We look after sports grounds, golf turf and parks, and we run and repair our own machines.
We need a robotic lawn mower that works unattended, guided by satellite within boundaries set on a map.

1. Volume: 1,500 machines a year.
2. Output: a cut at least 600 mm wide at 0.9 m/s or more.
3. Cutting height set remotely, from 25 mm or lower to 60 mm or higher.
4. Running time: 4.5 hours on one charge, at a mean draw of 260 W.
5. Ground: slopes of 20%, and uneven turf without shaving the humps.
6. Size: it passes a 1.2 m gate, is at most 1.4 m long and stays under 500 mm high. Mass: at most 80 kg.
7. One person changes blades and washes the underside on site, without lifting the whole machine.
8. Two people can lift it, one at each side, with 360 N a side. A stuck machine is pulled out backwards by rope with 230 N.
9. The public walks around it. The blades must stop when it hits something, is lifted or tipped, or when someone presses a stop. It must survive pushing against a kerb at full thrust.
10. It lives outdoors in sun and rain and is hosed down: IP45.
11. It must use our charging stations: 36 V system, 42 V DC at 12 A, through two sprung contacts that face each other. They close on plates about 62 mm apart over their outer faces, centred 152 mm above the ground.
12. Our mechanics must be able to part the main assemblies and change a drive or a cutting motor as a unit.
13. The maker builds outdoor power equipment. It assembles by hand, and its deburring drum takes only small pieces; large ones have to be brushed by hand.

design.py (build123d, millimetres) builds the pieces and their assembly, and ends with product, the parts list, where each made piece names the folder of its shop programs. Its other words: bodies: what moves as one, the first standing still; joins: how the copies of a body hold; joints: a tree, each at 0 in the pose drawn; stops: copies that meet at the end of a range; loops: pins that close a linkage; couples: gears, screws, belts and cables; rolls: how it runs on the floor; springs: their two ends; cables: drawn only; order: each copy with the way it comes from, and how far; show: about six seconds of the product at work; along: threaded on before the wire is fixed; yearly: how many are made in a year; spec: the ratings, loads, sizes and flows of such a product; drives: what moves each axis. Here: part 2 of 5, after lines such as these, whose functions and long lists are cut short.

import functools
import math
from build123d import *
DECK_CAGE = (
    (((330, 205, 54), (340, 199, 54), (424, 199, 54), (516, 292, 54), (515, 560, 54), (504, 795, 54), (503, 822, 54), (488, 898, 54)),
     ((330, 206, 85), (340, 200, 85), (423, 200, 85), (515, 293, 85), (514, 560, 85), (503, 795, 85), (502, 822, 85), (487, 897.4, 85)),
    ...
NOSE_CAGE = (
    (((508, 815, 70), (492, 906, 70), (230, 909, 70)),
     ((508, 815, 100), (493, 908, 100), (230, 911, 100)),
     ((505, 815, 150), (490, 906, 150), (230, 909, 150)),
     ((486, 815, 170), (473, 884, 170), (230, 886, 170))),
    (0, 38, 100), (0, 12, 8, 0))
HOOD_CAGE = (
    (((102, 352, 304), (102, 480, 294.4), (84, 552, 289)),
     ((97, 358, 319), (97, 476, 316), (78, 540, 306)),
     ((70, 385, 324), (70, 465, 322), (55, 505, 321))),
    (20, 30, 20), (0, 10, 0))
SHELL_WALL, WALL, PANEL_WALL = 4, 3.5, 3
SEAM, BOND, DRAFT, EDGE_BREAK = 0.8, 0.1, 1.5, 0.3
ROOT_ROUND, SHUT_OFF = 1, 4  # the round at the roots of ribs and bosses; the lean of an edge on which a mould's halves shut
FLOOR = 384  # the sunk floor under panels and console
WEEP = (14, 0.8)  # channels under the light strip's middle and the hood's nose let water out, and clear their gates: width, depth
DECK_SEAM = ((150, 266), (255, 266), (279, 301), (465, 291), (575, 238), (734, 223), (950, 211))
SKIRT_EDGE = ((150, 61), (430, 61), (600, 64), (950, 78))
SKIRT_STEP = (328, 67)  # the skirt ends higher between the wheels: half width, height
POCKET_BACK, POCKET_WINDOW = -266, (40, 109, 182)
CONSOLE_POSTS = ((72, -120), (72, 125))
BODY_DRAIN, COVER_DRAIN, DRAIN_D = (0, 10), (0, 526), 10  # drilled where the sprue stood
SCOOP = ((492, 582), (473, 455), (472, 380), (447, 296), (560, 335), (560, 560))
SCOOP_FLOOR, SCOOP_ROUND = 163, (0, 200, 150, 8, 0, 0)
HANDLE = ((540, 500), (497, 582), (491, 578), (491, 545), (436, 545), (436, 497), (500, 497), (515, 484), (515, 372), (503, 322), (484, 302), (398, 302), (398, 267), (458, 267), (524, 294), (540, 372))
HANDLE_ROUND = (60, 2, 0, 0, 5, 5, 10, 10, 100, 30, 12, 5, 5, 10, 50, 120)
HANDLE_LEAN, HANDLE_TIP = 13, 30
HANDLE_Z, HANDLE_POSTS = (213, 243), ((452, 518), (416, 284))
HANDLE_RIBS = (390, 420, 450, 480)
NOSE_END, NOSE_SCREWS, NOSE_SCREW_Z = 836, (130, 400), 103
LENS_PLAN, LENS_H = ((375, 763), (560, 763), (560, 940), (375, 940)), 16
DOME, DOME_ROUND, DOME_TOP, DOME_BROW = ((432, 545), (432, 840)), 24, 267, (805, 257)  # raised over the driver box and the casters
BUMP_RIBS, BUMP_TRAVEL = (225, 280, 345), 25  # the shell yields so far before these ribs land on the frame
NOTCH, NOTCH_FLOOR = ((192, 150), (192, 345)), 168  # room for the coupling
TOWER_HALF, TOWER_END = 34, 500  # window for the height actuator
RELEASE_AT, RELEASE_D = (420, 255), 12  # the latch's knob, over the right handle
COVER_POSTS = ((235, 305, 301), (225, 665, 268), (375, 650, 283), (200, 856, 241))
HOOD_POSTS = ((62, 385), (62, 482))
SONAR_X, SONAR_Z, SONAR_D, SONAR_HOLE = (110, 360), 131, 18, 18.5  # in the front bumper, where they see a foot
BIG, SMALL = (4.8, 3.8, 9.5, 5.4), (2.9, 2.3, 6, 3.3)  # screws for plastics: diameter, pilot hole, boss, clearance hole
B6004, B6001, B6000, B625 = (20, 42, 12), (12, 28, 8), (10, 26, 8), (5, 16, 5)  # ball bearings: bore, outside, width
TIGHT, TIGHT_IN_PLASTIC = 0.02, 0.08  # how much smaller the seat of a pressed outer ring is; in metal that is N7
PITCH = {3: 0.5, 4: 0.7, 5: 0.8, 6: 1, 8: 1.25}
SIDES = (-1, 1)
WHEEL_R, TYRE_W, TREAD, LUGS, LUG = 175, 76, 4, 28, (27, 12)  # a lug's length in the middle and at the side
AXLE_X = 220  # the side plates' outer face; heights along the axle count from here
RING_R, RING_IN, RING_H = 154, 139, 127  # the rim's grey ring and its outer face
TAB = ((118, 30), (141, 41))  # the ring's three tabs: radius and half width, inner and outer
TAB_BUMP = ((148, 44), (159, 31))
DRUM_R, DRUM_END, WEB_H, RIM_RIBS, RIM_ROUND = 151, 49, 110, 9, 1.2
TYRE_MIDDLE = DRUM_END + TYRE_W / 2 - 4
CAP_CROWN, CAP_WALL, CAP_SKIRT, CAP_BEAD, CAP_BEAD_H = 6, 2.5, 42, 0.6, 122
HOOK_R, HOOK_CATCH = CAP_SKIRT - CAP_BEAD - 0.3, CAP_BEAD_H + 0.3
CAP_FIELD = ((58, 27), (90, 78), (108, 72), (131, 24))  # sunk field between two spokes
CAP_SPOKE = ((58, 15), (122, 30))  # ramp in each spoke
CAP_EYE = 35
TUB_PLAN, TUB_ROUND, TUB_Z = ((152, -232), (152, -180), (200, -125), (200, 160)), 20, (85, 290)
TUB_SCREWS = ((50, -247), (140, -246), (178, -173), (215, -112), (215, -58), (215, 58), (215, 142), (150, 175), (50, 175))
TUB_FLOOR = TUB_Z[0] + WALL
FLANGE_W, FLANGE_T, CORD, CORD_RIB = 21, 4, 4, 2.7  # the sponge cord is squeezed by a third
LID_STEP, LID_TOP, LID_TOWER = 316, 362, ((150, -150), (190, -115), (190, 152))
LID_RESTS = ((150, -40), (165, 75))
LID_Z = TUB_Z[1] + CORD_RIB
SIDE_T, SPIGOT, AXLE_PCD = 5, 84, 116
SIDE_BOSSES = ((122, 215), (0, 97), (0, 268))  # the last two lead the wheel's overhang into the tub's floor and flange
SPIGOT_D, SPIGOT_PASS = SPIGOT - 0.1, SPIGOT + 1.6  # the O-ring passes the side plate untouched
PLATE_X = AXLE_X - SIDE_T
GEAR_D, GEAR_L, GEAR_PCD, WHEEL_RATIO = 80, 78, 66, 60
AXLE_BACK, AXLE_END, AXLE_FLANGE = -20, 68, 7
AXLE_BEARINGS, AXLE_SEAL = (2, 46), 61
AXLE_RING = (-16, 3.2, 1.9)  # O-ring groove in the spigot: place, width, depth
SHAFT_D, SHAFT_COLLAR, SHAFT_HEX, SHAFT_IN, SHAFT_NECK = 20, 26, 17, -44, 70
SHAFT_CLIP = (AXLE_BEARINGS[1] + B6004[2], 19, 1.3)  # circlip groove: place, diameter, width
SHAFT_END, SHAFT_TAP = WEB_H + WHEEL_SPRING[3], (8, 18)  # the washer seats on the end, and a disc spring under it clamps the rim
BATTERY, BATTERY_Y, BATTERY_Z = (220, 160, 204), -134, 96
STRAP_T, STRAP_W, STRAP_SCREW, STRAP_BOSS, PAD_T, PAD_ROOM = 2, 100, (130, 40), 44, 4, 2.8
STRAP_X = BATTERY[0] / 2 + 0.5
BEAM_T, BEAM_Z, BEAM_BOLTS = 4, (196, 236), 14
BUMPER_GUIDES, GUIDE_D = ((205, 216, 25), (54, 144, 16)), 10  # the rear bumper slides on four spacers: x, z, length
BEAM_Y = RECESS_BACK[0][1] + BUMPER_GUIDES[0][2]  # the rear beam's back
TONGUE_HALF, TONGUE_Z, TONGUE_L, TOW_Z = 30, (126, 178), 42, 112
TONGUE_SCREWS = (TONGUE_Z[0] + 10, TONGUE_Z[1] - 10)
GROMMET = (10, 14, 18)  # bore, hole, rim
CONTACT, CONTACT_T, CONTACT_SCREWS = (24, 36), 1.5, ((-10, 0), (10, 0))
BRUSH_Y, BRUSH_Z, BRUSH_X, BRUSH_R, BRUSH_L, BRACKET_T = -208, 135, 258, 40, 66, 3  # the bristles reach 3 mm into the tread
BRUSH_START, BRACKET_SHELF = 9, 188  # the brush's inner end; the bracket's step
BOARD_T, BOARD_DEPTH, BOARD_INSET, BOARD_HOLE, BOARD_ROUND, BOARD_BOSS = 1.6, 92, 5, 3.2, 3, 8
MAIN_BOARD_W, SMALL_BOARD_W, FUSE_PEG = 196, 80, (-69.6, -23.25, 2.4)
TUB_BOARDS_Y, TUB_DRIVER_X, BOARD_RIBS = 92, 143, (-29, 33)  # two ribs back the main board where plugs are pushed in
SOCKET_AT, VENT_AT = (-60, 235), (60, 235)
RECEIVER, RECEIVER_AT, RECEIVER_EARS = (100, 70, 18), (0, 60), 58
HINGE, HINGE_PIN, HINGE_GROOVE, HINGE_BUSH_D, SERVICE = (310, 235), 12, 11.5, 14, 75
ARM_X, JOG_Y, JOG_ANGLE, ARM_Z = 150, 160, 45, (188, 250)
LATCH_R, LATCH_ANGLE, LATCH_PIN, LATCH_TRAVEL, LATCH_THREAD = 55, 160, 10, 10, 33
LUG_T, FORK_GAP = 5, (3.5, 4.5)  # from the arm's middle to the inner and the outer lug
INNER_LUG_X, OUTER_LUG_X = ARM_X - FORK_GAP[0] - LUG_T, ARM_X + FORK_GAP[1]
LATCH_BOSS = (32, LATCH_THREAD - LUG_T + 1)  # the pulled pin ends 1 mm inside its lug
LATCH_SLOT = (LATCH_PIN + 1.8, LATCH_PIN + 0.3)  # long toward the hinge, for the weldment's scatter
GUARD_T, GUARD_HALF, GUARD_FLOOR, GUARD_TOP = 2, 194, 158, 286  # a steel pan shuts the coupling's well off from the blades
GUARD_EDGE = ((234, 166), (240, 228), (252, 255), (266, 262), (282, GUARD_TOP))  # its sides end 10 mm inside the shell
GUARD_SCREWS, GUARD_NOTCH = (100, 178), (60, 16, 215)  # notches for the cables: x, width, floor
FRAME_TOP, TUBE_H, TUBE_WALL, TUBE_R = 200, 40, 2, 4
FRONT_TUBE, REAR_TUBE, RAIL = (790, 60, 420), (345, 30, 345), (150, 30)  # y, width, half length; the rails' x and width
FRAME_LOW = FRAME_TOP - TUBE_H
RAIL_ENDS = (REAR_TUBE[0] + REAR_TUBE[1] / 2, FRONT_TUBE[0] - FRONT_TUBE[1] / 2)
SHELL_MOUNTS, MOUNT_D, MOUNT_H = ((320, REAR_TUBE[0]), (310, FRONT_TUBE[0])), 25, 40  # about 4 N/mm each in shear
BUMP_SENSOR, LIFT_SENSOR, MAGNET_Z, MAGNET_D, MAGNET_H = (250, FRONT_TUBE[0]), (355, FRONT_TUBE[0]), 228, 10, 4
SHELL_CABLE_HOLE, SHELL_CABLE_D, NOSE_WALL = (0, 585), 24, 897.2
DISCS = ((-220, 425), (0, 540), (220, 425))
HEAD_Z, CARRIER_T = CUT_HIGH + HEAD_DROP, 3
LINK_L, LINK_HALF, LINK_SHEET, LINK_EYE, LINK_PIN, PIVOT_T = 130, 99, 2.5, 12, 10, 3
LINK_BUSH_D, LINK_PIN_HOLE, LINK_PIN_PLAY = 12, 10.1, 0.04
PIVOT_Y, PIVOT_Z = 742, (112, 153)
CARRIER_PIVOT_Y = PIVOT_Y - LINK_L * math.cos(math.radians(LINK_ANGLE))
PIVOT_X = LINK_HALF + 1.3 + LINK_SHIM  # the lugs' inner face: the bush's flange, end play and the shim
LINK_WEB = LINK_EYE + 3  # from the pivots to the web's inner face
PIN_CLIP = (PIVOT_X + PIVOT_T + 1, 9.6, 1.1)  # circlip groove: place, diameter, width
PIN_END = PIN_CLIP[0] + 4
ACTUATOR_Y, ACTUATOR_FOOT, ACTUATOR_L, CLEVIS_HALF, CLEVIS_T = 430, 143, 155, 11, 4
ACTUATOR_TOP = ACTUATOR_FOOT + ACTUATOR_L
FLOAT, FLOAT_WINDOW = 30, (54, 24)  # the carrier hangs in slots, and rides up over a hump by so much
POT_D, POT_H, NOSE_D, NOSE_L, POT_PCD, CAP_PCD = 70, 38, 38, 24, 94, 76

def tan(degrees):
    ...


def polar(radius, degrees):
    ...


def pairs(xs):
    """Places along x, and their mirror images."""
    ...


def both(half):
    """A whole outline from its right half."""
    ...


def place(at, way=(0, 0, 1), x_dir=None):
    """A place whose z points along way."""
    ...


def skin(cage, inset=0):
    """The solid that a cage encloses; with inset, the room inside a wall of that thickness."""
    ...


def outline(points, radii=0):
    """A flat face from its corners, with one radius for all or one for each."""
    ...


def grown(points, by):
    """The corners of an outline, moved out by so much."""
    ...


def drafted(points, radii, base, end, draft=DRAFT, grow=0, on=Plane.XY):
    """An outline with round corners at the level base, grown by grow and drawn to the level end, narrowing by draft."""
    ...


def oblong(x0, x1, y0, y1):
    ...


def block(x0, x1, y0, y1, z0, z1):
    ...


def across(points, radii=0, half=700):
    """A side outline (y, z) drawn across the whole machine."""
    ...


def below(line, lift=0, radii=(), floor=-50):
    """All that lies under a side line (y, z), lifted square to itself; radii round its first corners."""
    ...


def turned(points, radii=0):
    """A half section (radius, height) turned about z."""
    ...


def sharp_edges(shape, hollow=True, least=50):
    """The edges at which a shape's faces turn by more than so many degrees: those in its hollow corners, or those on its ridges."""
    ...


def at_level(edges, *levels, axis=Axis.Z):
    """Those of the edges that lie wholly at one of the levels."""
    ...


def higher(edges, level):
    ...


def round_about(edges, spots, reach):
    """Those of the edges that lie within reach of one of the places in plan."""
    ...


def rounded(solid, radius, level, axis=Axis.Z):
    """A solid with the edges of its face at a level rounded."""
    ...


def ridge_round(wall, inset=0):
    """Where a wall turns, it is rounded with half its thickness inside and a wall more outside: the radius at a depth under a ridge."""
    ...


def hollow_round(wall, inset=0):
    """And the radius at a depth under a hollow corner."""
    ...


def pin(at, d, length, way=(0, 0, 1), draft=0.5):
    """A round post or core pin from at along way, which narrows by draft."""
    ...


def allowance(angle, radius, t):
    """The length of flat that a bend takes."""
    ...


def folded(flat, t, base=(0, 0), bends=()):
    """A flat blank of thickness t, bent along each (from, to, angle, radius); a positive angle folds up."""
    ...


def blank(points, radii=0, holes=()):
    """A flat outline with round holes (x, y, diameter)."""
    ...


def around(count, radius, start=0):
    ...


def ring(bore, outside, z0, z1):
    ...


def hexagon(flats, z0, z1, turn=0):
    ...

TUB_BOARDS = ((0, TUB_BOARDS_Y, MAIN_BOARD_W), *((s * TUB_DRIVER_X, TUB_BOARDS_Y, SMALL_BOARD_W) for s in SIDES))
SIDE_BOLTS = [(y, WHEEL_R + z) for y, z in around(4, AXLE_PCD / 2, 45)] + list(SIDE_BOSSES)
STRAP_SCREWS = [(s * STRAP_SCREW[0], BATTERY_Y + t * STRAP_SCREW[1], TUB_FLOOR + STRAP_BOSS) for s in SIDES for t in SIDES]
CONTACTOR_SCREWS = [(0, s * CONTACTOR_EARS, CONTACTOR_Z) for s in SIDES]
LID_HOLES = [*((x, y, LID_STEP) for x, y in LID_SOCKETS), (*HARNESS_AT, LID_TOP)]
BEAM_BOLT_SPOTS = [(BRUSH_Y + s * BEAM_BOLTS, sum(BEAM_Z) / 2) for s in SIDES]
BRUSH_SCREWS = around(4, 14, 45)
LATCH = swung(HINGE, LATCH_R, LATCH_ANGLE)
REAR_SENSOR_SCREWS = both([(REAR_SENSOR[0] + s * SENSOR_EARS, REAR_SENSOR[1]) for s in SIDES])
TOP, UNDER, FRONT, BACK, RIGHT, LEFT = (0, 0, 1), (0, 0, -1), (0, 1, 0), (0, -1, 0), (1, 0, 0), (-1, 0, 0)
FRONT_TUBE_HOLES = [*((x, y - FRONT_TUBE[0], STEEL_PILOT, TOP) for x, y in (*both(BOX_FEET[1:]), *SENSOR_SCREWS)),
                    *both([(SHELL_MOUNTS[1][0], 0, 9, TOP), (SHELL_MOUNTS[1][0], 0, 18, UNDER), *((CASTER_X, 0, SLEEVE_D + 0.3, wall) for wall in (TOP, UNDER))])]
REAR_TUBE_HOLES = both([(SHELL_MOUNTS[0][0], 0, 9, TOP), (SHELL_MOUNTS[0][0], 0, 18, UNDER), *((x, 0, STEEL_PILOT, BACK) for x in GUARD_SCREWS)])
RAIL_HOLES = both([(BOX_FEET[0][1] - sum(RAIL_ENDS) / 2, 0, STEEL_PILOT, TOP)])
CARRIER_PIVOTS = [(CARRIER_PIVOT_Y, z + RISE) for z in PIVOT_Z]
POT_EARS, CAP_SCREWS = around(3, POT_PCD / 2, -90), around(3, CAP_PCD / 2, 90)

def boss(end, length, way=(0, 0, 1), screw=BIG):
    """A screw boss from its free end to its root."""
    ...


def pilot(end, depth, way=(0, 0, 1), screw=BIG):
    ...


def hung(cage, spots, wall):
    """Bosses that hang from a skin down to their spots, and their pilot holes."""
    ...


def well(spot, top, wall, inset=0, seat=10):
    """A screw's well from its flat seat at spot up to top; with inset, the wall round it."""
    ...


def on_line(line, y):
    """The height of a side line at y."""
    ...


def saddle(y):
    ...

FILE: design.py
def scoop(inset=0):
    """The hollow behind the right handle; with inset, the wall round it, and the rounds where that meets the inside of the shell."""
    floor, hollow, ridge, rear = SCOOP_FLOOR - inset, hollow_round(SHELL_WALL, inset), ridge_round(SHELL_WALL, inset), SCOOP[3][1]
    room = rounded(drafted(SCOOP, SCOOP_ROUND, floor, 320, -1, inset), hollow, floor)
    if inset:
        room += block(425, 600, rear - 12, DECK_SEAM[3][0] - 20, 270, 330) - below(DECK_SEAM[2:4], 0.1 - inset)
        room = room.fillet(ridge, sharp_edges(room).filter_by_position(Axis.Z, 280, 300).filter_by_position(Axis.Y, rear - 12, DECK_SEAM[3][0] - 21))
        cheek = (skin(DECK_CAGE, inset - 0.1) & block(420, 500, rear - 20, rear + 16, SCOOP_FLOOR + 3, 298)) - drafted(SCOOP, SCOOP_ROUND, floor, 320, -1, inset - 0.1)
        corner = sharp_edges(cheek, False).filter_by_position(Axis.Y, rear - 10, rear + 12).filter_by(lambda edge: abs((edge % 0.5).Z) > 0.7)
        room += block(440, 490, rear - 10, rear + 10, SCOOP_FLOOR + 5, 297) - cheek.fillet(ridge, corner)
        ledge = skin(DECK_CAGE, inset - 0.1) & block(400, 600, rear, SCOOP[0][1], floor - 10, floor + 0.1)
        room += drafted(SCOOP, SCOOP_ROUND, floor - 4, floor + 1, 0, inset - hollow - 0.5) - rounded(ledge, ridge, floor + 0.1)
    return room


@functools.cache
def shell_form(inset=0):
    ridge, hollow = ridge_round(SHELL_WALL, inset), hollow_round(SHELL_WALL, inset)
    cups = [well((x, y, FRAME_TOP + MOUNT_H + SHELL_WALL), 320, SHELL_WALL, inset, MOUNT_D + 1) for x, y in both(SHELL_MOUNTS)]
    wells = [well((x, y, HANDLE_Z[1] + SHELL_WALL), 320, SHELL_WALL, inset * 0.999) for x, y in both(HANDLE_POSTS)]
    dome = drafted(both(DOME), DOME_ROUND, 200, 280, 5, -inset) & below([(500, DOME_TOP), (DOME_BROW[0], DOME_TOP), (DOME[1][1], DOME_BROW[1])], -inset, [40 - inset])
    towers = [pin((x, y, z - inset), 20 - 2 * inset, 50, (0, 0, -1), -2) for x, y, z in both(COVER_POSTS)]
    form = skin(DECK_CAGE, inset) & below(DECK_SEAM, -inset, (hollow, ridge + 2, ridge + 2, hollow + 2, 200))
    if inset:  # the seam's edge stays sharp outside
        form = form.fillet(ridge, higher(sharp_edges(form, False, 30), SCOOP_FLOOR))
    form += dome.fillet(ridge, higher(sharp_edges(dome, False), FRAME_TOP + 1))
    form = form.fillet(hollow, sharp_edges(form)) - cups
    form = form.fillet(ridge, round_about(sharp_edges(form, False), both(SHELL_MOUNTS), MOUNT_D))
    return form + towers - [scoop(inset), scoop(inset).mirror(Plane.YZ), *wells]


def coupling_notch(grow=0):
    plan = both([*NOTCH, (TOWER_HALF, NOTCH[1][1]), (TOWER_HALF, TOWER_END + BUMP_TRAVEL)])
    return drafted(plan, (0, 15, 10, 10, 10, 10, 15, 0), NOTCH_FLOOR - grow, 340, -1, grow)


def handle_windows(grow=0):
    """Where the legs of the right handle pass through the shell."""
    legs = (HANDLE[5][1], HANDLE[4][1], HANDLE[4][0] + 30), (HANDLE[12][1], HANDLE[11][1], HANDLE[11][0] + 5)
    return [drafted(oblong(y0, y1, *HANDLE_Z), 1, x, 560, -0.6, grow + 0.3, Plane.YZ) for y0, y1, x in legs]


def hood_pad(x, y):
    """The flat seat of a hood screw's head."""
    return x, y, saddle(y) - WALL - 0.8


def sonar_places():
    """On the front bumper's face, z outward."""
    return [place(*max(skin(NOSE_CAGE).find_intersection_points(Axis((x, 0, SONAR_Z), FRONT)), key=lambda hit: hit[0].Y)) for x in pairs(SONAR_X)]


def nose_holes(grow=0):
    """For the bumper's screws and the sonars' tails."""
    holes = [(x, NOSE_SCREW_Z, BIG[3] + 0.6) for x in pairs(NOSE_SCREWS)] + [(x, SONAR_Z, SONAR_D + 4) for x in pairs(SONAR_X)]
    return [pin((x, 935, z), d + 2 * grow, 46, BACK) for x, z, d in holes]


def skirt_openings(grow=0):
    half, top = SKIRT_STEP
    return [below(SKIRT_EDGE, grow), drafted(oblong(-half, half, 170, 230), 0, 50, top + grow, 5, grow)]


def release_place():
    """On the wall of the right scoop, z outward."""
    (x1, y1), (x0, y0), (y, z) = *SCOOP[1:3], RELEASE_AT
    return place((on_line([(y0, x0), (y1, x1)], y) - (z - SCOOP_FLOOR) * tan(1), y, z), (1, (x0 - x1) / (y1 - y0), tan(1)))


def shell_moulding():
    with BuildPart() as shell:
        add(shell_form())
        add(shell_form(SHELL_WALL), mode=Mode.SUBTRACT)
        add([*skirt_openings(), coupling_notch()], mode=Mode.SUBTRACT)
        add([*handle_windows(), *(w.mirror(Plane.YZ) for w in handle_windows()), *nose_holes()], mode=Mode.SUBTRACT)
        stop = FRONT_TUBE[0] + FRONT_TUBE[1] / 2 + BUMP_TRAVEL
        add([drafted(oblong(x - 1.1, x + 1.1, stop, NOSE_WALL), 0, FRAME_TOP - 22, DOME_TOP, -0.5) & shell_form(SHELL_WALL / 2) for x in pairs(BUMP_RIBS)])
        add([pin((x, y, MAGNET_Z), MAGNET_D + 5, DOME_TOP - MAGNET_Z - 2, draft=-1) for x, y in both([BUMP_SENSOR])])
        roots = higher(sharp_edges(shell.part), FRAME_TOP - 23)
        fillet(roots.filter_by_position(Axis.Y, stop, NOSE_WALL) + round_about(roots, both([BUMP_SENSOR, COVER_POSTS[2], HANDLE_POSTS[0]]), 13), ROOT_ROUND)
        add([pin((x, y, MAGNET_Z), MAGNET_D + 2 * BOND, MAGNET_H, draft=0) for x, y in both([BUMP_SENSOR])], mode=Mode.SUBTRACT)
        add([pin((x, y, MAGNET_Z), MAGNET_D - 3, DOME_TOP - MAGNET_Z - SHELL_WALL) for x, y in both([BUMP_SENSOR])], mode=Mode.SUBTRACT)
        holes = [((x, y, FRAME_TOP + MOUNT_H + SHELL_WALL), 9) for x, y in both(SHELL_MOUNTS)] + [((x, y, HANDLE_Z[1] + SHELL_WALL), BIG[3]) for x, y in both(HANDLE_POSTS)]
        holes += [(p, BIG[3]) for p in both(COVER_POSTS)]
        add([pin((x, y, z + 1), d, SHELL_WALL + 2, (0, 0, -1), 1) for (x, y, z), d in holes], mode=Mode.SUBTRACT)
    return shell.part


def make_deck_shell():
    with BuildPart() as shell:
        add(shell_moulding())
        with Locations((*SHELL_CABLE_HOLE, DOME_TOP)):
            Hole(SHELL_CABLE_D / 2, 2 * SHELL_WALL)
        with Locations(release_place()):
            Cylinder(RELEASE_D / 2 + 0.25, 3 * SHELL_WALL, mode=Mode.SUBTRACT)
    return shell.part


@functools.cache
def deck_sheet():
    return skin(DECK_CAGE) - skin(DECK_CAGE, WALL)


def lens_room(grow=0):
    return drafted(LENS_PLAN, 0, 205, 260, 3, grow) & below(DECK_SEAM, LENS_H + grow)


def cover_notch(grow=0):
    return [drafted(both([NOTCH[0], (NOTCH[1][0], 332)]), (0, 15, 15, 0), 250, 340, -1, grow),
            drafted(oblong(-TOWER_HALF, TOWER_HALF, 366, TOWER_END), 10, 280, 340, -1, grow)]


def cover_moulding():
    posts, holes = hung(DECK_CAGE, both(COVER_POSTS), WALL)
    with BuildPart() as cover:
        add(deck_sheet())
        add([below(DECK_SEAM, SEAM), *cover_notch()], mode=Mode.SUBTRACT)
        add([lens_room(), lens_room().mirror(Plane.YZ)], mode=Mode.SUBTRACT)
        add(posts)
        add(holes, mode=Mode.SUBTRACT)
        add([pin(hood_pad(*p), 12, 2, draft=-3) for p in both(HOOD_POSTS)])
        nose = HOOD_CAGE[0][0][-1][1]
        add(drafted(oblong(-WEEP[0] / 2, WEEP[0] / 2, nose - 12, nose + 4), 2, saddle(nose) + 5, saddle(nose) - 5, 20, 2) - saddle_slab(-WEEP[1]), mode=Mode.SUBTRACT)
        add([pin((x, y, saddle(y) + 1), BIG[3], 6, (0, 0, -1), 1) for x, y in both(HOOD_POSTS)], mode=Mode.SUBTRACT)
    return cover.part


def make_deck_cover():
    with BuildPart() as cover:
        add(cover_moulding())
        with Locations((*COVER_DRAIN, saddle(COVER_DRAIN[1]))):
            Hole(DRAIN_D / 2, 2 * WALL)
    return cover.part


def saddle_slab(lift=0):
    return below([(y, saddle(y)) for y in (300, 700)], lift)


def make_hood():
    posts, holes = hung(HOOD_CAGE, [(x, y, saddle(y) - 1) for x, y in both(HOOD_POSTS)], PANEL_WALL)
    with BuildPart() as hood:
        add(skin(HOOD_CAGE))
        add(skin(HOOD_CAGE, PANEL_WALL), mode=Mode.SUBTRACT)
        add(posts)
        add([*holes, saddle_slab()], mode=Mode.SUBTRACT)
    return hood.part


@functools.cache
def make_corner_lens_right():
    with BuildPart() as lens:
        add(deck_sheet() & lens_room(-BOND))
        add(below(DECK_SEAM, SEAM), mode=Mode.SUBTRACT)
    return lens.part


def make_corner_lens_left():
    with BuildPart() as lens:
        add(mirror(make_corner_lens_right(), Plane.YZ, mode=Mode.PRIVATE))
    return lens.part


def nose_openings(grow=0):
    return [block(-600, 600, 780, NOSE_END + grow, 0, 200), below([(780, 70), (950, 80)], grow), skin(DECK_CAGE, -0.3 - grow)]


def nose_moulding():
    seats = [(x, NOSE_WALL, NOSE_SCREW_Z) for x in pairs(NOSE_SCREWS)]
    with BuildPart() as bumper:
        add(skin(NOSE_CAGE))
        add(skin(NOSE_CAGE, PANEL_WALL), mode=Mode.SUBTRACT)
        for opening in nose_openings():
            add(opening, mode=Mode.SUBTRACT)
        add([boss(p, 20, (0, 1, 0)) & skin(NOSE_CAGE, PANEL_WALL / 2) for p in seats])
        add([pilot(p, 9.8, (0, 1, 0)) for p in seats], mode=Mode.SUBTRACT)
    return bumper.part


def make_front_bumper():
    with BuildPart() as bumper:
        add(nose_moulding())
        with Locations(*sonar_places()):
            Cylinder(SONAR_HOLE / 2, 3 * PANEL_WALL, mode=Mode.SUBTRACT)
    return bumper.part


def handle_form(inset=0):
    low, high = HANDLE_Z
    plan, radii = (HANDLE, HANDLE_ROUND) if not inset else ([HANDLE[0], (HANDLE[3][0], 593.4), *HANDLE[3:]], (60, 4.8, *(r and max(r, 2 * WALL) for r in HANDLE_ROUND[3:])))
    face = [HANDLE[0], (454, 664), (300, 664), (300, 202.4), *HANDLE[-2:]]  # the outer face leans in
    tip = [(200, low - 9), (HANDLE[1][1] + 12, low - 9), (HANDLE[1][1] - HANDLE_TIP - 6, high + 9), (200, high + 9)]
    form = drafted(plan, radii, low - inset / 3, high - inset, 3, -inset) & drafted(face, (60, 0, 0, 0, *HANDLE_ROUND[-2:]), low - 3, high + 1, HANDLE_LEAN, 1.4 - inset)
    return form & across(grown(tip, -inset))


@functools.cache
def make_handle_right():
    low, high = HANDLE_Z
    with BuildPart() as handle:
        add(handle_form())
        add(rounded(handle_form(WALL), hollow_round(WALL), high - WALL), mode=Mode.SUBTRACT)
        add([drafted(oblong(500, 550, y - 1.2, y + 1.2), 0, high, low + 1, 0.6) & handle_form(WALL / 2) for y in HANDLE_RIBS])
        fillet(sharp_edges(handle.part).filter_by_position(Axis.Y, HANDLE_RIBS[0] - 3, HANDLE_RIBS[-1] + 3), ROOT_ROUND)
        add([boss((x, y, high - 16), 14) for x, y in HANDLE_POSTS])
        add([pilot((x, y, high), 17, (0, 0, -1)) for x, y in HANDLE_POSTS], mode=Mode.SUBTRACT)
    return handle.part


def make_handle_left():
    with BuildPart() as handle:
        add(mirror(make_handle_right(), Plane.YZ, mode=Mode.PRIVATE))
    return handle.part


# ---------------------------------------------------------------- wheels, along z from the side plate's outer face
def thirds(solid):
    return [solid.rotate(Axis.Z, 120 * k) for k in range(3)]


def fan(rows):
    """An outline about the x axis from (radius, half width) rows."""
    return [*rows, *((r, -w) for r, w in reversed(rows))]


def dish(grow, z0, z1):
    """The room inside the rim's ring, notched by its three tabs."""
    tab = [*TAB, (TAB[1][0] + 20, TAB[1][1])]
    return rounded(pin((0, 0, z0), 2 * (RING_IN + grow - 0.3), z1 - z0, draft=-1) - thirds(drafted(fan(tab), 0, z0 - 1, z1 + 1, 1, -grow)), hollow_round(WALL, grow), z0)


def drum(grow=0, end=DRUM_END):
    return pin((0, 0, RING_H - WALL), 2 * (DRUM_R + grow), RING_H - WALL - end, (0, 0, -1), 0.6)


def hook_sectors(section, degrees):
    """A section (radius, height) turned through an angle, midway between the tabs."""
    return thirds(Solid.revolve(Plane.XZ * outline(section), degrees, Axis.Z).rotate(Axis.Z, 60 - degrees / 2))


def hook_windows(grow=0):
    """The room under each hook's catch and its window in the web; all its sides lean, so that the mould's halves can shut on them."""
    low, high = WEB_H - WALL - 1, HOOK_CATCH + 0.2
    inner = HOOK_R - 0.4 - grow
    section = [(inner - (high - low) * tan(SHUT_OFF), low), (HOOK_R + 5 + grow, low), (HOOK_R + 1.5 + grow, high), (inner, high)]
    return [room & ends.rotate(Axis.Z, 60) for room, ends in zip(hook_sectors(section, 30), thirds(drafted(fan([(30, 7.8), (55, 7.8)]), 0, low - 1, high + 1, SHUT_OFF, grow)))]


def make_wheel_rim():
    back = RING_H - WALL
    with BuildPart() as rim:
        add([drum(), pin((0, 0, back), 2 * RING_R, WALL, draft=1.5), *thirds(drafted(fan(TAB_BUMP), 2, back, RING_H, 3))])
        fillet(at_level(sharp_edges(rim.part), back), RIM_ROUND)
        add(dish(0, WEB_H, RING_H + 1), mode=Mode.SUBTRACT)
        add(rounded(pin((0, 0, back), 2 * (DRUM_R - WALL - 1.5), back, (0, 0, -1), -0.6) - dish(WALL, WEB_H - WALL, RING_H), RIM_ROUND, back), mode=Mode.SUBTRACT)
        add(pin((0, 0, SHAFT_NECK), 25, WEB_H - SHAFT_NECK - 1, draft=-1))
        rib = Solid.make_loft([Wire.make_polygon([(11, w * t, z), (DRUM_R - 3, w * t, z), (DRUM_R - 3, -w * t, z), (11, -w * t, z)]) for z, t, w in ((SHAFT_NECK + 2, 1, 0.9), (back + 1, 1, 1.4))], ruled=True)
        add([rib.rotate(Axis.Z, 360 * k / RIM_RIBS) - dish(1, WEB_H - 1, RING_H + 2) for k in range(RIM_RIBS)])
        fillet(sharp_edges(rim.part).filter_by(lambda edge: edge.center().Z < back - 0.1 and edge.center().Z < WEB_H), ROOT_ROUND)
        add(hexagon(SHAFT_HEX + 0.1, SHAFT_NECK - 1, WEB_H + 1), mode=Mode.SUBTRACT)
        add(hook_windows(), mode=Mode.SUBTRACT)
        r, catch = HOOK_R, HOOK_CATCH  # three hooks catch the cap's bead
        add(hook_sectors([(r - 2.1, WEB_H - WALL), (r - 0.2, WEB_H - WALL), (r, catch), (r + 0.8, catch), (r + 0.7, catch + 1), (r - 0.3, catch + 4), (r - 1.5, catch + 4)], 16))
    return rim.part


def make_tyre():
    back, front = DRUM_END - 1, DRUM_END - 1 + TYRE_W - 0.5
    with BuildPart() as tyre:
        add(Solid.revolve(Plane.XZ * outline(oblong(DRUM_R - 5, WHEEL_R - TREAD, back, front), (0, 4, 4, 0)), 360, Axis.Z))
        add(drum(BOND / 2, 40), mode=Mode.SUBTRACT)
        fillet(at_level(tyre.edges(), front).sort_by(SortBy.LENGTH)[0], RIM_ROUND + 0.5)  # clears the round under the rim's ring
        band = turned([(WHEEL_R - TREAD - 2, back + 3), (WHEEL_R, back + 7), (WHEEL_R, front - 13), (WHEEL_R - TREAD - 2, front - 7)])
        for end, turn in ((back, 0), (front, 0.5)):  # two staggered rows of wedge-shaped lugs
            lug = Solid.extrude(Plane.YZ * outline([(-LUG[0] / 2, TYRE_MIDDLE), (LUG[0] / 2, TYRE_MIDDLE), (LUG[0] / 2 - 2, end), (LUG[0] / 2 - 2 - LUG[1], end)]), (200, 0, 0)) & band
            add([lug.rotate(Axis.Z, 360 * (k + turn) / LUGS) for k in range(LUGS)])
    return tyre.part


def crown(sink=0):
    """The dome of the wheel cap, sunk by so much."""
    with BuildPart() as dome:
        with BuildSketch(Plane.XZ):
            with BuildLine():
                top, rim = RING_H + CAP_CROWN - sink, RING_IN + 10
                RadiusArc((0, top), (rim, top - CAP_CROWN * (rim / RING_IN) ** 2), RING_IN ** 2 / (2 * CAP_CROWN))
                Polyline((rim, top - CAP_CROWN * (rim / RING_IN) ** 2), (rim, 100), (0, 100), (0, top))
            make_face()
        revolve(axis=Axis.Z)
    return dome.part


def cap_form(inset=0):
    (r0, w0), (r1, w1) = CAP_SPOKE
    field = drafted(fan(CAP_FIELD), (8, 10, 8, 60, 60, 8, 10, 8), RING_H + CAP_CROWN, RING_H - 3, 35, inset * 0.7 + 3)
    field -= block(0, 200, -120, 120, 100, RING_H + 1 - inset)
    ramp = drafted(fan(CAP_SPOKE), 0, RING_H + CAP_CROWN, RING_H - 12, 15, inset + 1)
    ramp -= Solid.extrude(Plane.XZ.offset(-60) * outline([(40, RING_H - 5 - inset), (130, RING_H + 1.5 - inset), (130, 100), (40, 100)]), (0, -120, 0))
    field = rounded(field, hollow_round(CAP_WALL), RING_H + 1 - inset)
    ramp = ramp.fillet(hollow_round(CAP_WALL, inset), sharp_edges(ramp, False).filter_by_position(Axis.Z, 0, RING_H + CAP_CROWN - 1).filter_by_position(Axis.X, 0, r1 - 9))
    eye = pin((0, 0, RING_H + CAP_CROWN - 1.5 - inset), 2 * CAP_EYE - 4, 6, draft=-45)
    return crown(inset) - [*thirds(field.rotate(Axis.Z, 60)), *thirds(ramp), eye]


def make_wheel_cap():
    with BuildPart() as cap:
        add(cap_form())
        add(cap_form(CAP_WALL), mode=Mode.SUBTRACT)
        add(pin((0, 0, WEB_H), 2 * RING_IN - 1, 30, draft=1) - thirds(drafted(fan([*TAB, (TAB[1][0] + 20, TAB[1][1])]), 0, WEB_H - 1, WEB_H + 31, -1, 0.3)), mode=Mode.INTERSECT)
        r, top = CAP_SKIRT, RING_H + CAP_CROWN - 2  # skirt with a bead
        add(turned([(r + 0.2, WEB_H), (r + 2, WEB_H), (r + 2.2, top), (r - 0.1, top), (r, CAP_BEAD_H + 0.3), (r - CAP_BEAD, CAP_BEAD_H), (r - CAP_BEAD, CAP_BEAD_H - 1), (r, CAP_BEAD_H - 4)]))
        fillet(sharp_edges(cap.part, least=68), ridge_round(CAP_WALL, CAP_WALL))
    return cap.part


# ---------------------------------------------------------------- axle modules
def axle_casting():
    """The axle housing as die-cast, with stock in its bores and on its spigot."""
    bore, stop = B6004[1] / 2 - 0.5, AXLE_BEARINGS[0] + B6004[2]
    with BuildPart() as casting:
        add(turned([(bore + 0.2, AXLE_BACK - 0.5), (25, AXLE_BACK - 0.5), (25.6, 1), (37.5, 1), (38.2, AXLE_BACK - 0.5), (SPIGOT / 2 + 0.3, AXLE_BACK - 0.5), (SPIGOT / 2 + 0.6, -0.5), (46, -0.5), (45.7, AXLE_FLANGE - 1), (26.4, AXLE_FLANGE - 1), (25.2, AXLE_END + 0.5),
                    (bore + 0.2, AXLE_END + 0.5), (bore - 0.2, AXLE_BEARINGS[1] + 0.5), (18.6, AXLE_BEARINGS[1] + 0.5), (18, stop - 0.5), (bore - 0.4, stop - 0.5)]))
        add([drafted(fan([(40, 17), (AXLE_PCD / 2 + 9, 9)]), (0, 8, 8, 0), -0.5, AXLE_FLANGE - 1, 2).rotate(Axis.Z, 45 + 90 * k) for k in range(4)])
        add([drafted(fan([(22.5, 2.4), (27.5, 2.4), (30, 5.4), (36, 5.4), (40, 3)]), 0, 2, AXLE_BACK - 0.5).rotate(Axis.Z, 90 * k) for k in range(4)])  # spokes for the gearbox's screws
        add([pin((x, y, AXLE_FLANGE), 5.3, 30, (0, 0, -1)) for x, y in around(4, GEAR_PCD / 2)], mode=Mode.SUBTRACT)
    return casting.part


def make_axle_housing():
    with BuildPart() as housing:
        add(axle_casting())
        add([pin((0, 0, AXLE_BACK), 200, 2, (0, 0, -1), 0), pin((0, 0, AXLE_END), 60, 2, draft=0), ring(SPIGOT_D, 200, AXLE_BACK - 1, 0)], mode=Mode.SUBTRACT)
        add(ring(SPIGOT_D - 2 * AXLE_RING[2], 100, AXLE_RING[0], AXLE_RING[0] + AXLE_RING[1]), mode=Mode.SUBTRACT)
        add(turned([(SPIGOT_D / 2 - 1, AXLE_BACK), (SPIGOT_D / 2 + 1, AXLE_BACK), (SPIGOT_D / 2 + 1, AXLE_BACK + 2)]), mode=Mode.SUBTRACT)
        add([seat(B6004[1] - TIGHT, AXLE_BACK, AXLE_BEARINGS[0] + B6004[2]), seat(B6004[1] - TIGHT, AXLE_END, AXLE_BEARINGS[1])], mode=Mode.SUBTRACT)
        with Locations(*[(x, y, 0) for x, y in around(4, GEAR_PCD / 2)]):
            Cylinder(2.75, 60, mode=Mode.SUBTRACT)
        with Locations(*[(x, y, 0) for x, y in around(4, AXLE_PCD / 2, 45)]):
            Cylinder(3.3, 30, mode=Mode.SUBTRACT)
    return housing.part


def seat(d, mouth, floor, lead=0.6):
    """A bore from its mouth to a shoulder, with a lead-in."""
    way = math.copysign(1, floor - mouth)
    return turned([(0, mouth), (d / 2 + lead, mouth), (d / 2, mouth + way * lead), (d / 2, floor), (0, floor)])


def make_wheel_shaft():
    r, corner, (clip, groove, width) = SHAFT_D / 2, SHAFT_HEX / math.sqrt(3), SHAFT_CLIP
    with BuildPart() as shaft:
        add(turned([(0, SHAFT_IN), (r - 2, SHAFT_IN), (r, SHAFT_IN + 2), (r, AXLE_BACK + 4), (SHAFT_COLLAR / 2, AXLE_BACK + 4), (SHAFT_COLLAR / 2, AXLE_BEARINGS[0]), (r, AXLE_BEARINGS[0]),
                    (r, clip), (groove / 2, clip), (groove / 2, clip + width), (r, clip + width), (r, SHAFT_END - 2), (r - 2, SHAFT_END), (0, SHAFT_END)]))
        for z0, z1 in ((SHAFT_IN - 1, AXLE_BACK + 2), (SHAFT_NECK, SHAFT_END + 1)):  # a hexagon at each end
            add(pin((0, 0, z0), 4 * corner, z1 - z0, draft=0) - hexagon(SHAFT_HEX, z0, z1), mode=Mode.SUBTRACT)
        add([tapped(*SHAFT_TAP, SHAFT_END, -1), seat(SHAFT_TAP[0], SHAFT_END, SHAFT_END - 1, 0.3)], mode=Mode.SUBTRACT)
    return shaft.part


def tapped(d, depth, mouth=0, way=-1):
    """A blind tapped hole along z, with its drill's run-out and point."""
    core, end = (d - PITCH[d]) / 2, depth + 3 * PITCH[d]
    return turned([(r, mouth + way * z) for r, z in ((0, 0), (d / 2, 0), (d / 2, depth), (core, depth), (core, end), (0, end + core / tan(59)))])


# ---------------------------------------------------------------- sealed boxes: the tub and the driver box
def tray_form(plan, radius, z, wall, inset=0):
    return rounded(drafted(both(plan), radius, z[1] + inset, z[0] + inset, DRAFT, inset * tan(DRAFT) - inset), ridge_round(wall, inset), z[0] + inset)


def tray(plan, radius, z, wall, screws):
    """An open box with a flange, a groove for a cord seal and screw bosses."""
    with BuildPart() as box:
        add([tray_form(plan, radius, z, wall), drafted(both(plan), radius, z[1], z[1] - wall, 3, FLANGE_W)])
        fillet(sharp_edges(box.part), hollow_round(wall))
        add(drafted(both(plan), radius, z[1] - 1, z[1] + CORD_RIB, 3, CORD + 3))
        add([pin((x, y, z[1] - 15), BIG[2], 14, draft=-1) for x, y in both(screws)] + [pin((x, y, z[1] - 1), BIG[2], CORD_RIB + 1, draft=2) for x, y in both(screws)])
        fillet(sharp_edges(box.part), ROOT_ROUND)
        add(drafted(both(plan), radius, z[1] + CORD_RIB + 1, z[1], 3, CORD + 1.2) - drafted(both(plan), radius, z[1] - 1, z[1] + CORD_RIB + 2, 3, 0.3), mode=Mode.SUBTRACT)
        add([tray_form(plan, radius, z, wall, wall), drafted(both(plan), radius, z[1] + CORD_RIB + 1, z[1], 3, -1.8)], mode=Mode.SUBTRACT)
        add([pilot((x, y, z[1] + CORD_RIB), 16, (0, 0, -1)) for x, y in both(screws)], mode=Mode.SUBTRACT)
    return box.part


def cord(plan, radius, z):
    with BuildPart() as seal:
        add(drafted(both(plan), radius, z, z + CORD, 0, CORD + 0.6))
        add(drafted(both(plan), radius, z - 1, z + 9, 0, 0.6), mode=Mode.SUBTRACT)
    return seal.part


def board_holes(width):
    return [(s * (width / 2 - BOARD_INSET), t * (BOARD_DEPTH / 2 - BOARD_INSET)) for s in SIDES for t in SIDES]


def board_posts(boards, floor):
    """Bosses for boards (x, y, width) on a floor, and their pilot holes."""
    spots = [(x + u, y + v, floor + BOARD_BOSS) for x, y, width in boards for u, v in board_holes(width)]
    return [boss(p, BOARD_BOSS + 1, (0, 0, -1), SMALL) for p in spots], [pilot(p, BOARD_BOSS + 0.6, (0, 0, -1), SMALL) for p in spots]


def wall_place(y, top, x, z, way):
    """On the outside of a tray's drafted front (way 1) or rear wall, z outward."""
    return place((x, y - way * (top - z) * tan(DRAFT), z), (0, way, -tan(DRAFT)))


def tub_front_holes(grow=0):
    return [pin((x, TUB_PLAN[-1][1] + 50, z), d + 1.4 + 2 * grow, 60, (0, -1, 0)) for (x, z), d in ((SOCKET_AT, 24), (VENT_AT, 12))]


def make_tub():
    posts, holes = board_posts(TUB_BOARDS, TUB_FLOOR)
    room = tray_form(TUB_PLAN, TUB_ROUND, TUB_Z, WALL, WALL / 2)
    with BuildPart() as tub:
        add(tray(TUB_PLAN, TUB_ROUND, TUB_Z, WALL, TUB_SCREWS))
        for s in SIDES:  # the axle's collar, and bosses for the side plate
            add([pin((s * PLATE_X, y, z), d, 25, (-s, 0, 0), -1) - room for (y, z), d in [((0, WHEEL_R), SPIGOT + 7), *((p, 13) for p in SIDE_BOLTS)]])
        add([drafted(oblong(-BATTERY[0] / 2, BATTERY[0] / 2, y - 1.2, y + 1.2), 0, TUB_FLOOR - 1, BATTERY_Z, 1) for y in (BATTERY_Y - 60, BATTERY_Y, BATTERY_Y + 60)])
        add([drafted(oblong(-80, 80, y - 1.4, y + 1.4), 0, TUB_FLOOR - 1, BATTERY_Z + 10, 1) for y in (BATTERY_Y + s * (BATTERY[1] / 2 + 1.7) for s in SIDES)])
        add([drafted(oblong(-50, 60, TUB_BOARDS_Y + y - 1.2, TUB_BOARDS_Y + y + 1.2), 0, TUB_FLOOR - 1, TUB_FLOOR + BOARD_BOSS - 0.1, 1) for y in BOARD_RIBS])
        add([*posts, *(boss(p, p[2] - TUB_FLOOR + 1, UNDER) for p in (*STRAP_SCREWS, *CONTACTOR_SCREWS))])
        fillet(sharp_edges(tub.part).filter_by_position(Axis.Z, TUB_Z[0], SIDE_BOSSES[2][1] + 7), ROOT_ROUND)
        for s in SIDES:
            add([pin((s * PLATE_X, 0, WHEEL_R), SPIGOT + 0.4, 25, (-s, 0, 0), 0.5), *(pin((s * PLATE_X, y, z), 7, 16, (-s, 0, 0), 0) for y, z in SIDE_BOLTS)], mode=Mode.SUBTRACT)
            add(pin((s * PLATE_X, 0, WHEEL_R), SPIGOT_PASS, 3, (-s, 0, 0), 20), mode=Mode.SUBTRACT)  # lead-in for the O-ring
        add([*holes, *(pilot(p, 16, UNDER) for p in (*STRAP_SCREWS, *CONTACTOR_SCREWS))], mode=Mode.SUBTRACT)
        add([pin((x, y, TUB_Z[0]), 6, z - TUB_Z[0] - 19, draft=1) for x, y, z in STRAP_SCREWS], mode=Mode.SUBTRACT)
        add(tub_front_holes(), mode=Mode.SUBTRACT)
    return tub.part


def lid_form(inset=0):
    step = drafted(both(TUB_PLAN), TUB_ROUND, LID_Z + 1 - 3 * inset, LID_STEP - inset, 3, -inset + 3 * inset * tan(3))
    tower = drafted(both(LID_TOWER), 18, LID_Z + 10, LID_TOP - inset, 3, -inset)
    form = rounded(step, ridge_round(WALL, inset), LID_STEP - inset) + rounded(tower, ridge_round(WALL, inset), LID_TOP - inset)
    return form.fillet(hollow_round(WALL, inset), sharp_edges(form))

def make_lid():
    posts = [(x, y, FLOOR - WALL) for x, y in both([*CONSOLE_POSTS, *LID_RESTS])]
    ears = [(RECEIVER_AT[0] + s * RECEIVER_EARS, RECEIVER_AT[1], LID_TOP - WALL - 14) for s in SIDES]
    with BuildPart() as lid:
        add([lid_form(), drafted(both(TUB_PLAN), TUB_ROUND, LID_Z, LID_Z + FLANGE_T, 3, FLANGE_W)])
        fillet(sharp_edges(lid.part), hollow_round(WALL))
        add(lid_form(WALL), mode=Mode.SUBTRACT)
        add([boss(p, FLOOR - WALL - LID_TOP + 1, (0, 0, -1)) for p in posts] + [boss(p, 15) for p in ears])
        fillet(sharp_edges(lid.part), ROOT_ROUND)
        add([pilot(p, FLOOR - WALL - LID_TOP, (0, 0, -1)) for p in posts] + [pilot(p, 14.5) for p in ears], mode=Mode.SUBTRACT)
        add([pin((x, y, LID_Z + FLANGE_T + 1), BIG[3] + 0.2, 6, (0, 0, -1), 1) for x, y in both(TUB_SCREWS)], mode=Mode.SUBTRACT)
        add([pin((x, y, z + 1), 16.5, 6, (0, 0, -1), 1) for x, y, z in LID_HOLES], mode=Mode.SUBTRACT)
    return lid.part


def make_tub_seal():
    return cord(TUB_PLAN, TUB_ROUND, TUB_Z[1])


# ---------------------------------------------------------------- the drive unit's sheet metal: (flat, thickness, base, bends)
def side_plate_flat(side):
    """Drawn in the machine's y and z; the arm ahead of the jog lies further out in the flat."""
    bend, arc = allowance(JOG_ANGLE, SIDE_T, SIDE_T), 3 * SIDE_T
    slant = (PLATE_X + SIDE_T / 2 - ARM_X - arc * (1 - polar(1, JOG_ANGLE)[0])) / polar(1, JOG_ANGLE)[1]
    shift = slant + 2 * bend - slant * polar(1, JOG_ANGLE)[0] - arc * polar(1, JOG_ANGLE)[1]
    low, high, end = *ARM_Z, JOG_Y + slant + 2 * bend
    foot, top = SIDE_BOSSES[1][1] - 11, SIDE_BOSSES[2][1] + 11
    arm = [(HINGE[0] + y + shift, HINGE[1] + z) for y, z in ((-52, -64), (-14, -64), (28, -12), (18, 26), (-62, 42))]
    corners = [(-238, BEAM_Z[0]), (-105, BEAM_Z[0]), (-62, 116), (-16, foot), (16, foot), (62, 116), (105, low), (end + 4, low), *arm, (end + 4, high), (80, high), (18, top), (-18, top), (-100, BEAM_Z[1]), (-238, BEAM_Z[1])]
    holes = [(0, WHEEL_R, SPIGOT_PASS), *((y, z, 6.6) for y, z in (*SIDE_BOLTS, *BEAM_BOLT_SPOTS)), (HINGE[0] + shift, HINGE[1], HINGE_BUSH_D)]
    with BuildSketch() as flat:
        add(blank(corners, (5, 20, 25, 15, 15, 25, 20, 3, 12, 15, 18, 18, 12, 3, 50, 20, 20, 50, 5), holes))
        if side > 0:
            with Locations((HINGE[0] + shift, HINGE[1])):
                with PolarLocations(LATCH_R, 2, LATCH_ANGLE, SERVICE, endpoint=True):  # for work and for service
                    SlotOverall(*LATCH_SLOT, mode=Mode.SUBTRACT)
        else:
            with Locations((LATCH[0] + shift, LATCH[1])):  # for the interlock's magnet
                Circle(MAGNET_D / 2 + BOND, mode=Mode.SUBTRACT)
    lines = [((y, low), (y, high), way * side * JOG_ANGLE, SIDE_T) for y, way in ((JOG_Y + bend / 2, -1), (end - bend / 2, 1))]
    return flat.sketch, SIDE_T, (70, 200), lines


def sheet_piece(flat, t, base=(0, 0), bends=()):
    with BuildPart() as piece:
        add(folded(flat, t, base, bends))
    return piece.part


def brushed_piece(flat, t, base, bends):
    """A sheet piece too large for the tumbler: its cut edges are broken with a brush."""
    with BuildPart() as piece:
        add(folded(flat, t, base, bends))
        chamfer(sharp_edges(piece.part, False).filter_by(lambda edge: not edge.is_closed and abs(edge.length - t) > 1e-3), EDGE_BREAK)
    return piece.part


def make_side_plate_right():
    return brushed_piece(*side_plate_flat(1))


def make_side_plate_left():
    return brushed_piece(*side_plate_flat(-1))


def leg(inside, radius, t):
    """For a square bend whose inner face lies at inside: where its line lies in the flat, and what to add to heights above the inner face."""
    line = inside - radius + allowance(90, radius, t) / 2
    return line, line + allowance(90, radius, t) / 2 - radius


def rear_beam_flat():
    """x across, y up; the legs fold forward and the towing eye back."""
    line, root = leg(AXLE_X, BEAM_T, BEAM_T)
    face, (low, high), half = BEAM_Y + BEAM_T, BEAM_Z, POCKET_WINDOW[0] - 6
    upper, lower = BUMPER_GUIDES
    (eye, eye_root), apron = leg(-TOW_Z - BEAM_T, BEAM_T, BEAM_T), lower[1] - 12
    corners = both([(16, -eye_root - 34), (half, -eye_root - 12), (half, apron), (lower[0] + 20, apron), (upper[0], low), (root + BRUSH_Y + 26 - face, low), (root + BRUSH_Y + 26 - face, high)])
    holes = [(s * x, y, d) for s in SIDES for x, y, d in [(*upper[:2], 6.6), (*lower[:2], 6.6), *((root + y - face, z, 6.6) for y, z in BEAM_BOLT_SPOTS)]]
    holes += [(0, -eye_root - 21, 12), *((0, z, BIG[3]) for z in TONGUE_SCREWS), (0, sum(TONGUE_Z) / 2, GROMMET[1]), *((*p, 5.5) for p in REAR_SENSOR_SCREWS)]
    bends = [((-half, -eye), (half, -eye), -90, BEAM_T), *(((s * line, low), (s * line, high), 90, BEAM_T) for s in SIDES)]
    return blank(corners, both_sizes((8, 4, 4, 20, 10, 5, 5)), holes), BEAM_T, (60, sum(BEAM_Z) / 2), bends


def both_sizes(half):
    return (*half, *half[::-1])


def make_rear_beam():
    return brushed_piece(*rear_beam_flat())


def brush_bracket_flat():
    """y up from the floor, x along the machine; it steps out to the wheel and down to the brush."""
    t, bend = BRACKET_T, allowance(90, BRACKET_T, BRACKET_T)
    first = BRACKET_SHELF + t - bend / 2
    second = first - bend - (BRUSH_X - AXLE_X - BEAM_T - 3 * t)
    hub = second - bend / 2 - (BRACKET_SHELF - 2 * t - BRUSH_Z)
    holes = [*((y - BRUSH_Y, z, 6.6) for y, z in BEAM_BOLT_SPOTS), (0, hub, 16.2), *((x, hub + y, 3.4) for x, y in BRUSH_SCREWS)]
    return blank(oblong(-24, 24, hub - 22, BEAM_Z[1] - 6), (12, 12, 5, 5), holes), t, (0, sum(BEAM_Z) / 2), [((-24, first), (24, first), 90, t), ((-24, second), (24, second), -90, t)]


def make_brush_bracket():
    return sheet_piece(*brush_bracket_flat())


def battery_strap_flat():
    """A hoop over the battery, drawn upside down: the legs fold up and the feet out."""
    t, bend = STRAP_T, allowance(90, STRAP_T, STRAP_T)
    top, root = leg(STRAP_X, t, t)
    foot = root + BATTERY_Z + BATTERY[2] + PAD_ROOM - STRAP_SCREWS[0][2] - 2 * t + bend / 2
    screw = foot + bend / 2 + STRAP_SCREW[0] - STRAP_X - 2 * t
    bends = [((s * x, -STRAP_W / 2), (s * x, STRAP_W / 2), angle, t) for x, angle in ((top, 90), (foot, -90)) for s in SIDES]
    return blank(oblong(-screw - 8, screw + 8, -STRAP_W / 2, STRAP_W / 2), 4, [(s * screw, v * STRAP_SCREW[1], BIG[3]) for s in SIDES for v in SIDES]), t, (0, 0), bends


def make_battery_strap():
    return sheet_piece(*battery_strap_flat())


def tongue_form(inset=0):
    """Along z from the beam's back; y is up."""
    return drafted(oblong(-TONGUE_HALF, TONGUE_HALF, *TONGUE_Z), 8, -inset, TONGUE_L - inset, 0.6, -inset)


def contact_places():
    """On the tongue's sides, z outward."""
    return [place((s * (TONGUE_HALF - 26 * tan(0.6)), sum(TONGUE_Z) / 2, 26), (s, 0, tan(0.6)), (0, 1, 0)) for s in SIDES]


def tongue_moulding():
    with BuildPart() as tongue:
        add(tongue_form())
        add(rounded(tongue_form(PANEL_WALL), hollow_round(PANEL_WALL), TONGUE_L - PANEL_WALL), mode=Mode.SUBTRACT)
        add([boss((0, z, 0), TONGUE_L - 1) for z in TONGUE_SCREWS])
        add([pilot((0, z, 0), 16) for z in TONGUE_SCREWS] + [pin((0, z, TONGUE_L), 6.5, TONGUE_L - 18, (0, 0, -1), 1) for z in TONGUE_SCREWS], mode=Mode.SUBTRACT)
    return tongue.part


def make_contact_tongue():
    with BuildPart() as tongue:
        add(tongue_moulding())
        with Locations(*contact_places()):
            with Locations(*CONTACT_SCREWS):
                Cylinder(1.7, 10, mode=Mode.SUBTRACT)
    return tongue.part


def contact_flat():
    return blank(oblong(-CONTACT[1] / 2, CONTACT[1] / 2, -CONTACT[0] / 2, CONTACT[0] / 2), 4, [(*p, 3.4) for p in CONTACT_SCREWS]), CONTACT_T


def make_charging_contact():
    return sheet_piece(*contact_flat())


def circuit_board(width, pegs=()):
    with BuildPart() as board:
        with BuildSketch():
            add(blank(oblong(-width / 2, width / 2, -BOARD_DEPTH / 2, BOARD_DEPTH / 2), BOARD_ROUND, pegs))
            with Locations(*board_holes(width)):
                Circle(BOARD_HOLE / 2, mode=Mode.SUBTRACT)
        extrude(amount=BOARD_T)
    return board.part


def make_main_board():
    return circuit_board(MAIN_BOARD_W, [FUSE_PEG])


def make_motor_board():
    return circuit_board(SMALL_BOARD_W)


def make_deck_board():
    return circuit_board(SMALL_BOARD_W)


# ---------------------------------------------------------------- the deck's frame: tubes along x, from their middle
def tube(width, length, holes=()):
    """Holes: (x, y, diameter, the way in which their wall lies)."""
    with BuildPart() as piece:
        with BuildSketch(Plane.YZ):
            RectangleRounded(width, TUBE_H, TUBE_R)
            RectangleRounded(width - 2 * TUBE_WALL, TUBE_H - 2 * TUBE_WALL, TUBE_R - TUBE_WALL, mode=Mode.SUBTRACT)
        extrude(amount=length / 2, both=True)
        add([pin((x, y, 0), d, TUBE_H, way, 0) for x, y, d, way in holes], mode=Mode.SUBTRACT)
    return piece.part


def make_front_tube():
    return tube(FRONT_TUBE[1], 2 * FRONT_TUBE[2], FRONT_TUBE_HOLES)


def make_rear_tube():
    return tube(REAR_TUBE[1], 2 * REAR_TUBE[2], REAR_TUBE_HOLES)


def make_rail():
    return tube(RAIL[1], RAIL_ENDS[1] - RAIL_ENDS[0], RAIL_HOLES)


# Flat lugs, drawn in the machine's y and z
def hinge_lug_flat():
    back = REAR_TUBE[0] - REAR_TUBE[1] / 2
    corners = [(back, FRAME_LOW + 6), (back, FRAME_TOP), (back + 24, FRAME_TOP), (HINGE[0] + 16, HINGE[1] + 24), (LATCH[0] - 18, LATCH[1] + 26), (LATCH[0] - 22, LATCH[1] - 16), (back - 16, FRAME_LOW + 6)]
    return blank(corners, (0, 0, 0, 18, 18, 18, 6), [(*HINGE, HINGE_PIN + 0.2), (*LATCH, 20.5)]), LUG_T


def frame_lug_flat():
    face = RAIL_ENDS[1]
    corners = [(face, FRAME_TOP - 6), (PIVOT_Y - 15, PIVOT_Z[1] + 14), (PIVOT_Y - 15, PIVOT_Z[0] - 15), (PIVOT_Y + 15, PIVOT_Z[0] - 15), (face + 45, FRAME_LOW - 6), (face + 45, FRAME_LOW), (face, FRAME_LOW)]
    return blank(corners, (0, 10, 14, 14, 2, 0, 0), [(PIVOT_Y, z, LINK_PIN_HOLE) for z in PIVOT_Z]), PIVOT_T


def carrier_lug_flat():
    y, top = CARRIER_PIVOTS[1]
    return blank([(y - 110, HEAD_Z), (y + 16, HEAD_Z), (y + 16, top + 15), (y - 14, top + 15), (y - 110, HEAD_Z + 10)], (0, 0, 14, 14, 4), [(*p, LINK_PIN_HOLE) for p in CARRIER_PIVOTS]), PIVOT_T


def gooseneck_flat():
    back, y, z = REAR_TUBE[0] - REAR_TUBE[1] / 2 + TUBE_R, ACTUATOR_Y, ACTUATOR_TOP
    corners = [(back, FRAME_TOP), (back + 22, FRAME_TOP), (back + 22, FRAME_TOP + 6), (y - 52, z - 42), (y - 28, z - 11), (y + 11, z - 11), (y + 11, z + 11), (y - 48, z + 11), (back + 6, z - 36)]
    return blank(corners, (0, 0, 0, 20, 10, 10, 10, 15, 30), [(y, z, 6.2)]), CLEVIS_T


def actuator_lug_flat():
    """Its tongue reaches down through the carrier's window."""
    y, z = ACTUATOR_Y, ACTUATOR_FOOT
    half = [(10, z - FLOAT - 9), (10, HEAD_Z), (24, HEAD_Z), (8, z + 10)]
    with BuildSketch() as flat:
        add(outline([(y + u, v) for u, v in both(half)], both_sizes((6, 0, 0, 9))))
        with Locations((y, z - FLOAT / 2)):
            SlotCenterToCenter(FLOAT, 6.3, rotation=90, mode=Mode.SUBTRACT)
    return flat.sketch, PIVOT_T


def coupling_guard_flat():
    """A pan, x across and y forward; its front and its sides fold up. The front is notched for the hinge lugs and the cables."""
    t, face = GUARD_T, REAR_TUBE[0] - REAR_TUBE[1] / 2 - GUARD_T
    (side, side_root), (front, front_root), (x, width, floor) = leg(GUARD_HALF, t, t), leg(face, t, t), GUARD_NOTCH
    end, half, top = face - 2 * t, GUARD_HALF - 2 * t, front_root + GUARD_TOP - GUARD_FLOOR
    wing = [(side_root + z - GUARD_FLOOR, y) for y, z in (*GUARD_EDGE, (end, GUARD_TOP))]
    notches = ((INNER_LUG_X - 4, OUTER_LUG_X + LUG_T + 4, FRAME_LOW + 5), (x - width / 2, x + width / 2, floor))
    rim = [p for x0, x1, z in notches for p in ((x1, top), (x1, front_root + z - GUARD_FLOOR), (x0, front_root + z - GUARD_FLOOR), (x0, top))]
    holes = [(x, front_root + FRAME_TOP - TUBE_H / 2 - GUARD_FLOOR, BIG[3]) for x in pairs(GUARD_SCREWS)]
    bends = [((-half, front), (half, front), 90, t), *(((s * side, GUARD_EDGE[0][0]), (s * side, end), 90, t) for s in SIDES)]
    return blank(both([*wing, (half, end), (half, top), *rim]), both_sizes((0, 20, 10, 10, 5, 3, 0, 3, 3, 1, 1, 3, 4, 7, 7, 4)), holes), t, (0, face - 40), bends


def make_coupling_guard():
    return brushed_piece(*coupling_guard_flat())


def make_hinge_lug():
    return sheet_piece(*hinge_lug_flat())


def make_frame_lug():
    return sheet_piece(*frame_lug_flat())


def make_carrier_lug():
    return sheet_piece(*carrier_lug_flat())


def make_gooseneck():
    return sheet_piece(*gooseneck_flat())


def make_actuator_lug():
    return sheet_piece(*actuator_lug_flat())


def make_latch_boss():
    d, length = LATCH_BOSS
    with BuildPart() as nut:  # tapped M20 x 1.5 for the index plunger or the interlock switch
        add(turned([(10, 0), (d / 2, 0), (d / 2, length - 1), (d / 2 - 1, length), (10, length)]))
    return nut.part


# ---------------------------------------------------------------- cutting height
def carrier_flat():
    (_, side_y), (_, middle_y), (side_x, _) = DISCS
    back = side_y - 62
    corners = both([(side_x + 20, back - 26), (side_x + 20, back + 8), (side_x + 62, back + 20), (side_x + 62, side_y + 52), (PIVOT_X + 14, middle_y + 20), (PIVOT_X + 14, CARRIER_PIVOT_Y + 2)])
    holes = [hole for x, y in DISCS for hole in [(x, y, NOSE_D + 1), *((x + u, y + v, 5.5) for u, v in POT_EARS)]]
    with BuildSketch() as flat:
        add(blank(corners, both_sizes((5, 3, 20, 25, 25, 6)), holes))
        with Locations((0, ACTUATOR_Y)):
            RectangleRounded(*FLOAT_WINDOW, 3, mode=Mode.SUBTRACT)
    return flat.sketch, CARRIER_T, (0, back + 20), [((-side_x - 20, back - 4), (side_x + 20, back - 4), 90, CARRIER_T)]


def make_carrier():
    return brushed_piece(*carrier_flat())


def height_link_flat():
    """A channel: y along the link from its front pivot; its two cheeks fold up."""
    line, root = leg(LINK_HALF - LINK_SHEET, LINK_SHEET, LINK_SHEET)
    x, y0, y1 = root + LINK_WEB, -LINK_L - LINK_EYE, LINK_EYE
    holes = [(s * x, y, LINK_BUSH_D) for s in SIDES for y in (0, -LINK_L)] + [(s * 44, -LINK_L / 2, 64) for s in SIDES]
    return blank(oblong(-x - LINK_EYE, x + LINK_EYE, y0, y1), LINK_EYE - 1, holes), LINK_SHEET, (0, -10), [((s * line, y0), (s * line, y1), 90, LINK_SHEET) for s in SIDES]


def make_height_link():
    return sheet_piece(*height_link_flat())


def make_link_pin():
    r, (clip, groove, width) = (LINK_PIN - LINK_PIN_PLAY) / 2, PIN_CLIP
    half = [(r, clip), (groove / 2, clip), (groove / 2, clip + width), (r, clip + width), (r, PIN_END - 0.8), (r - 0.8, PIN_END), (0, PIN_END)]
    with BuildPart() as shaft:
        add(turned([*half, *((x, -z) for x, z in reversed(half))]))
    return shaft.part
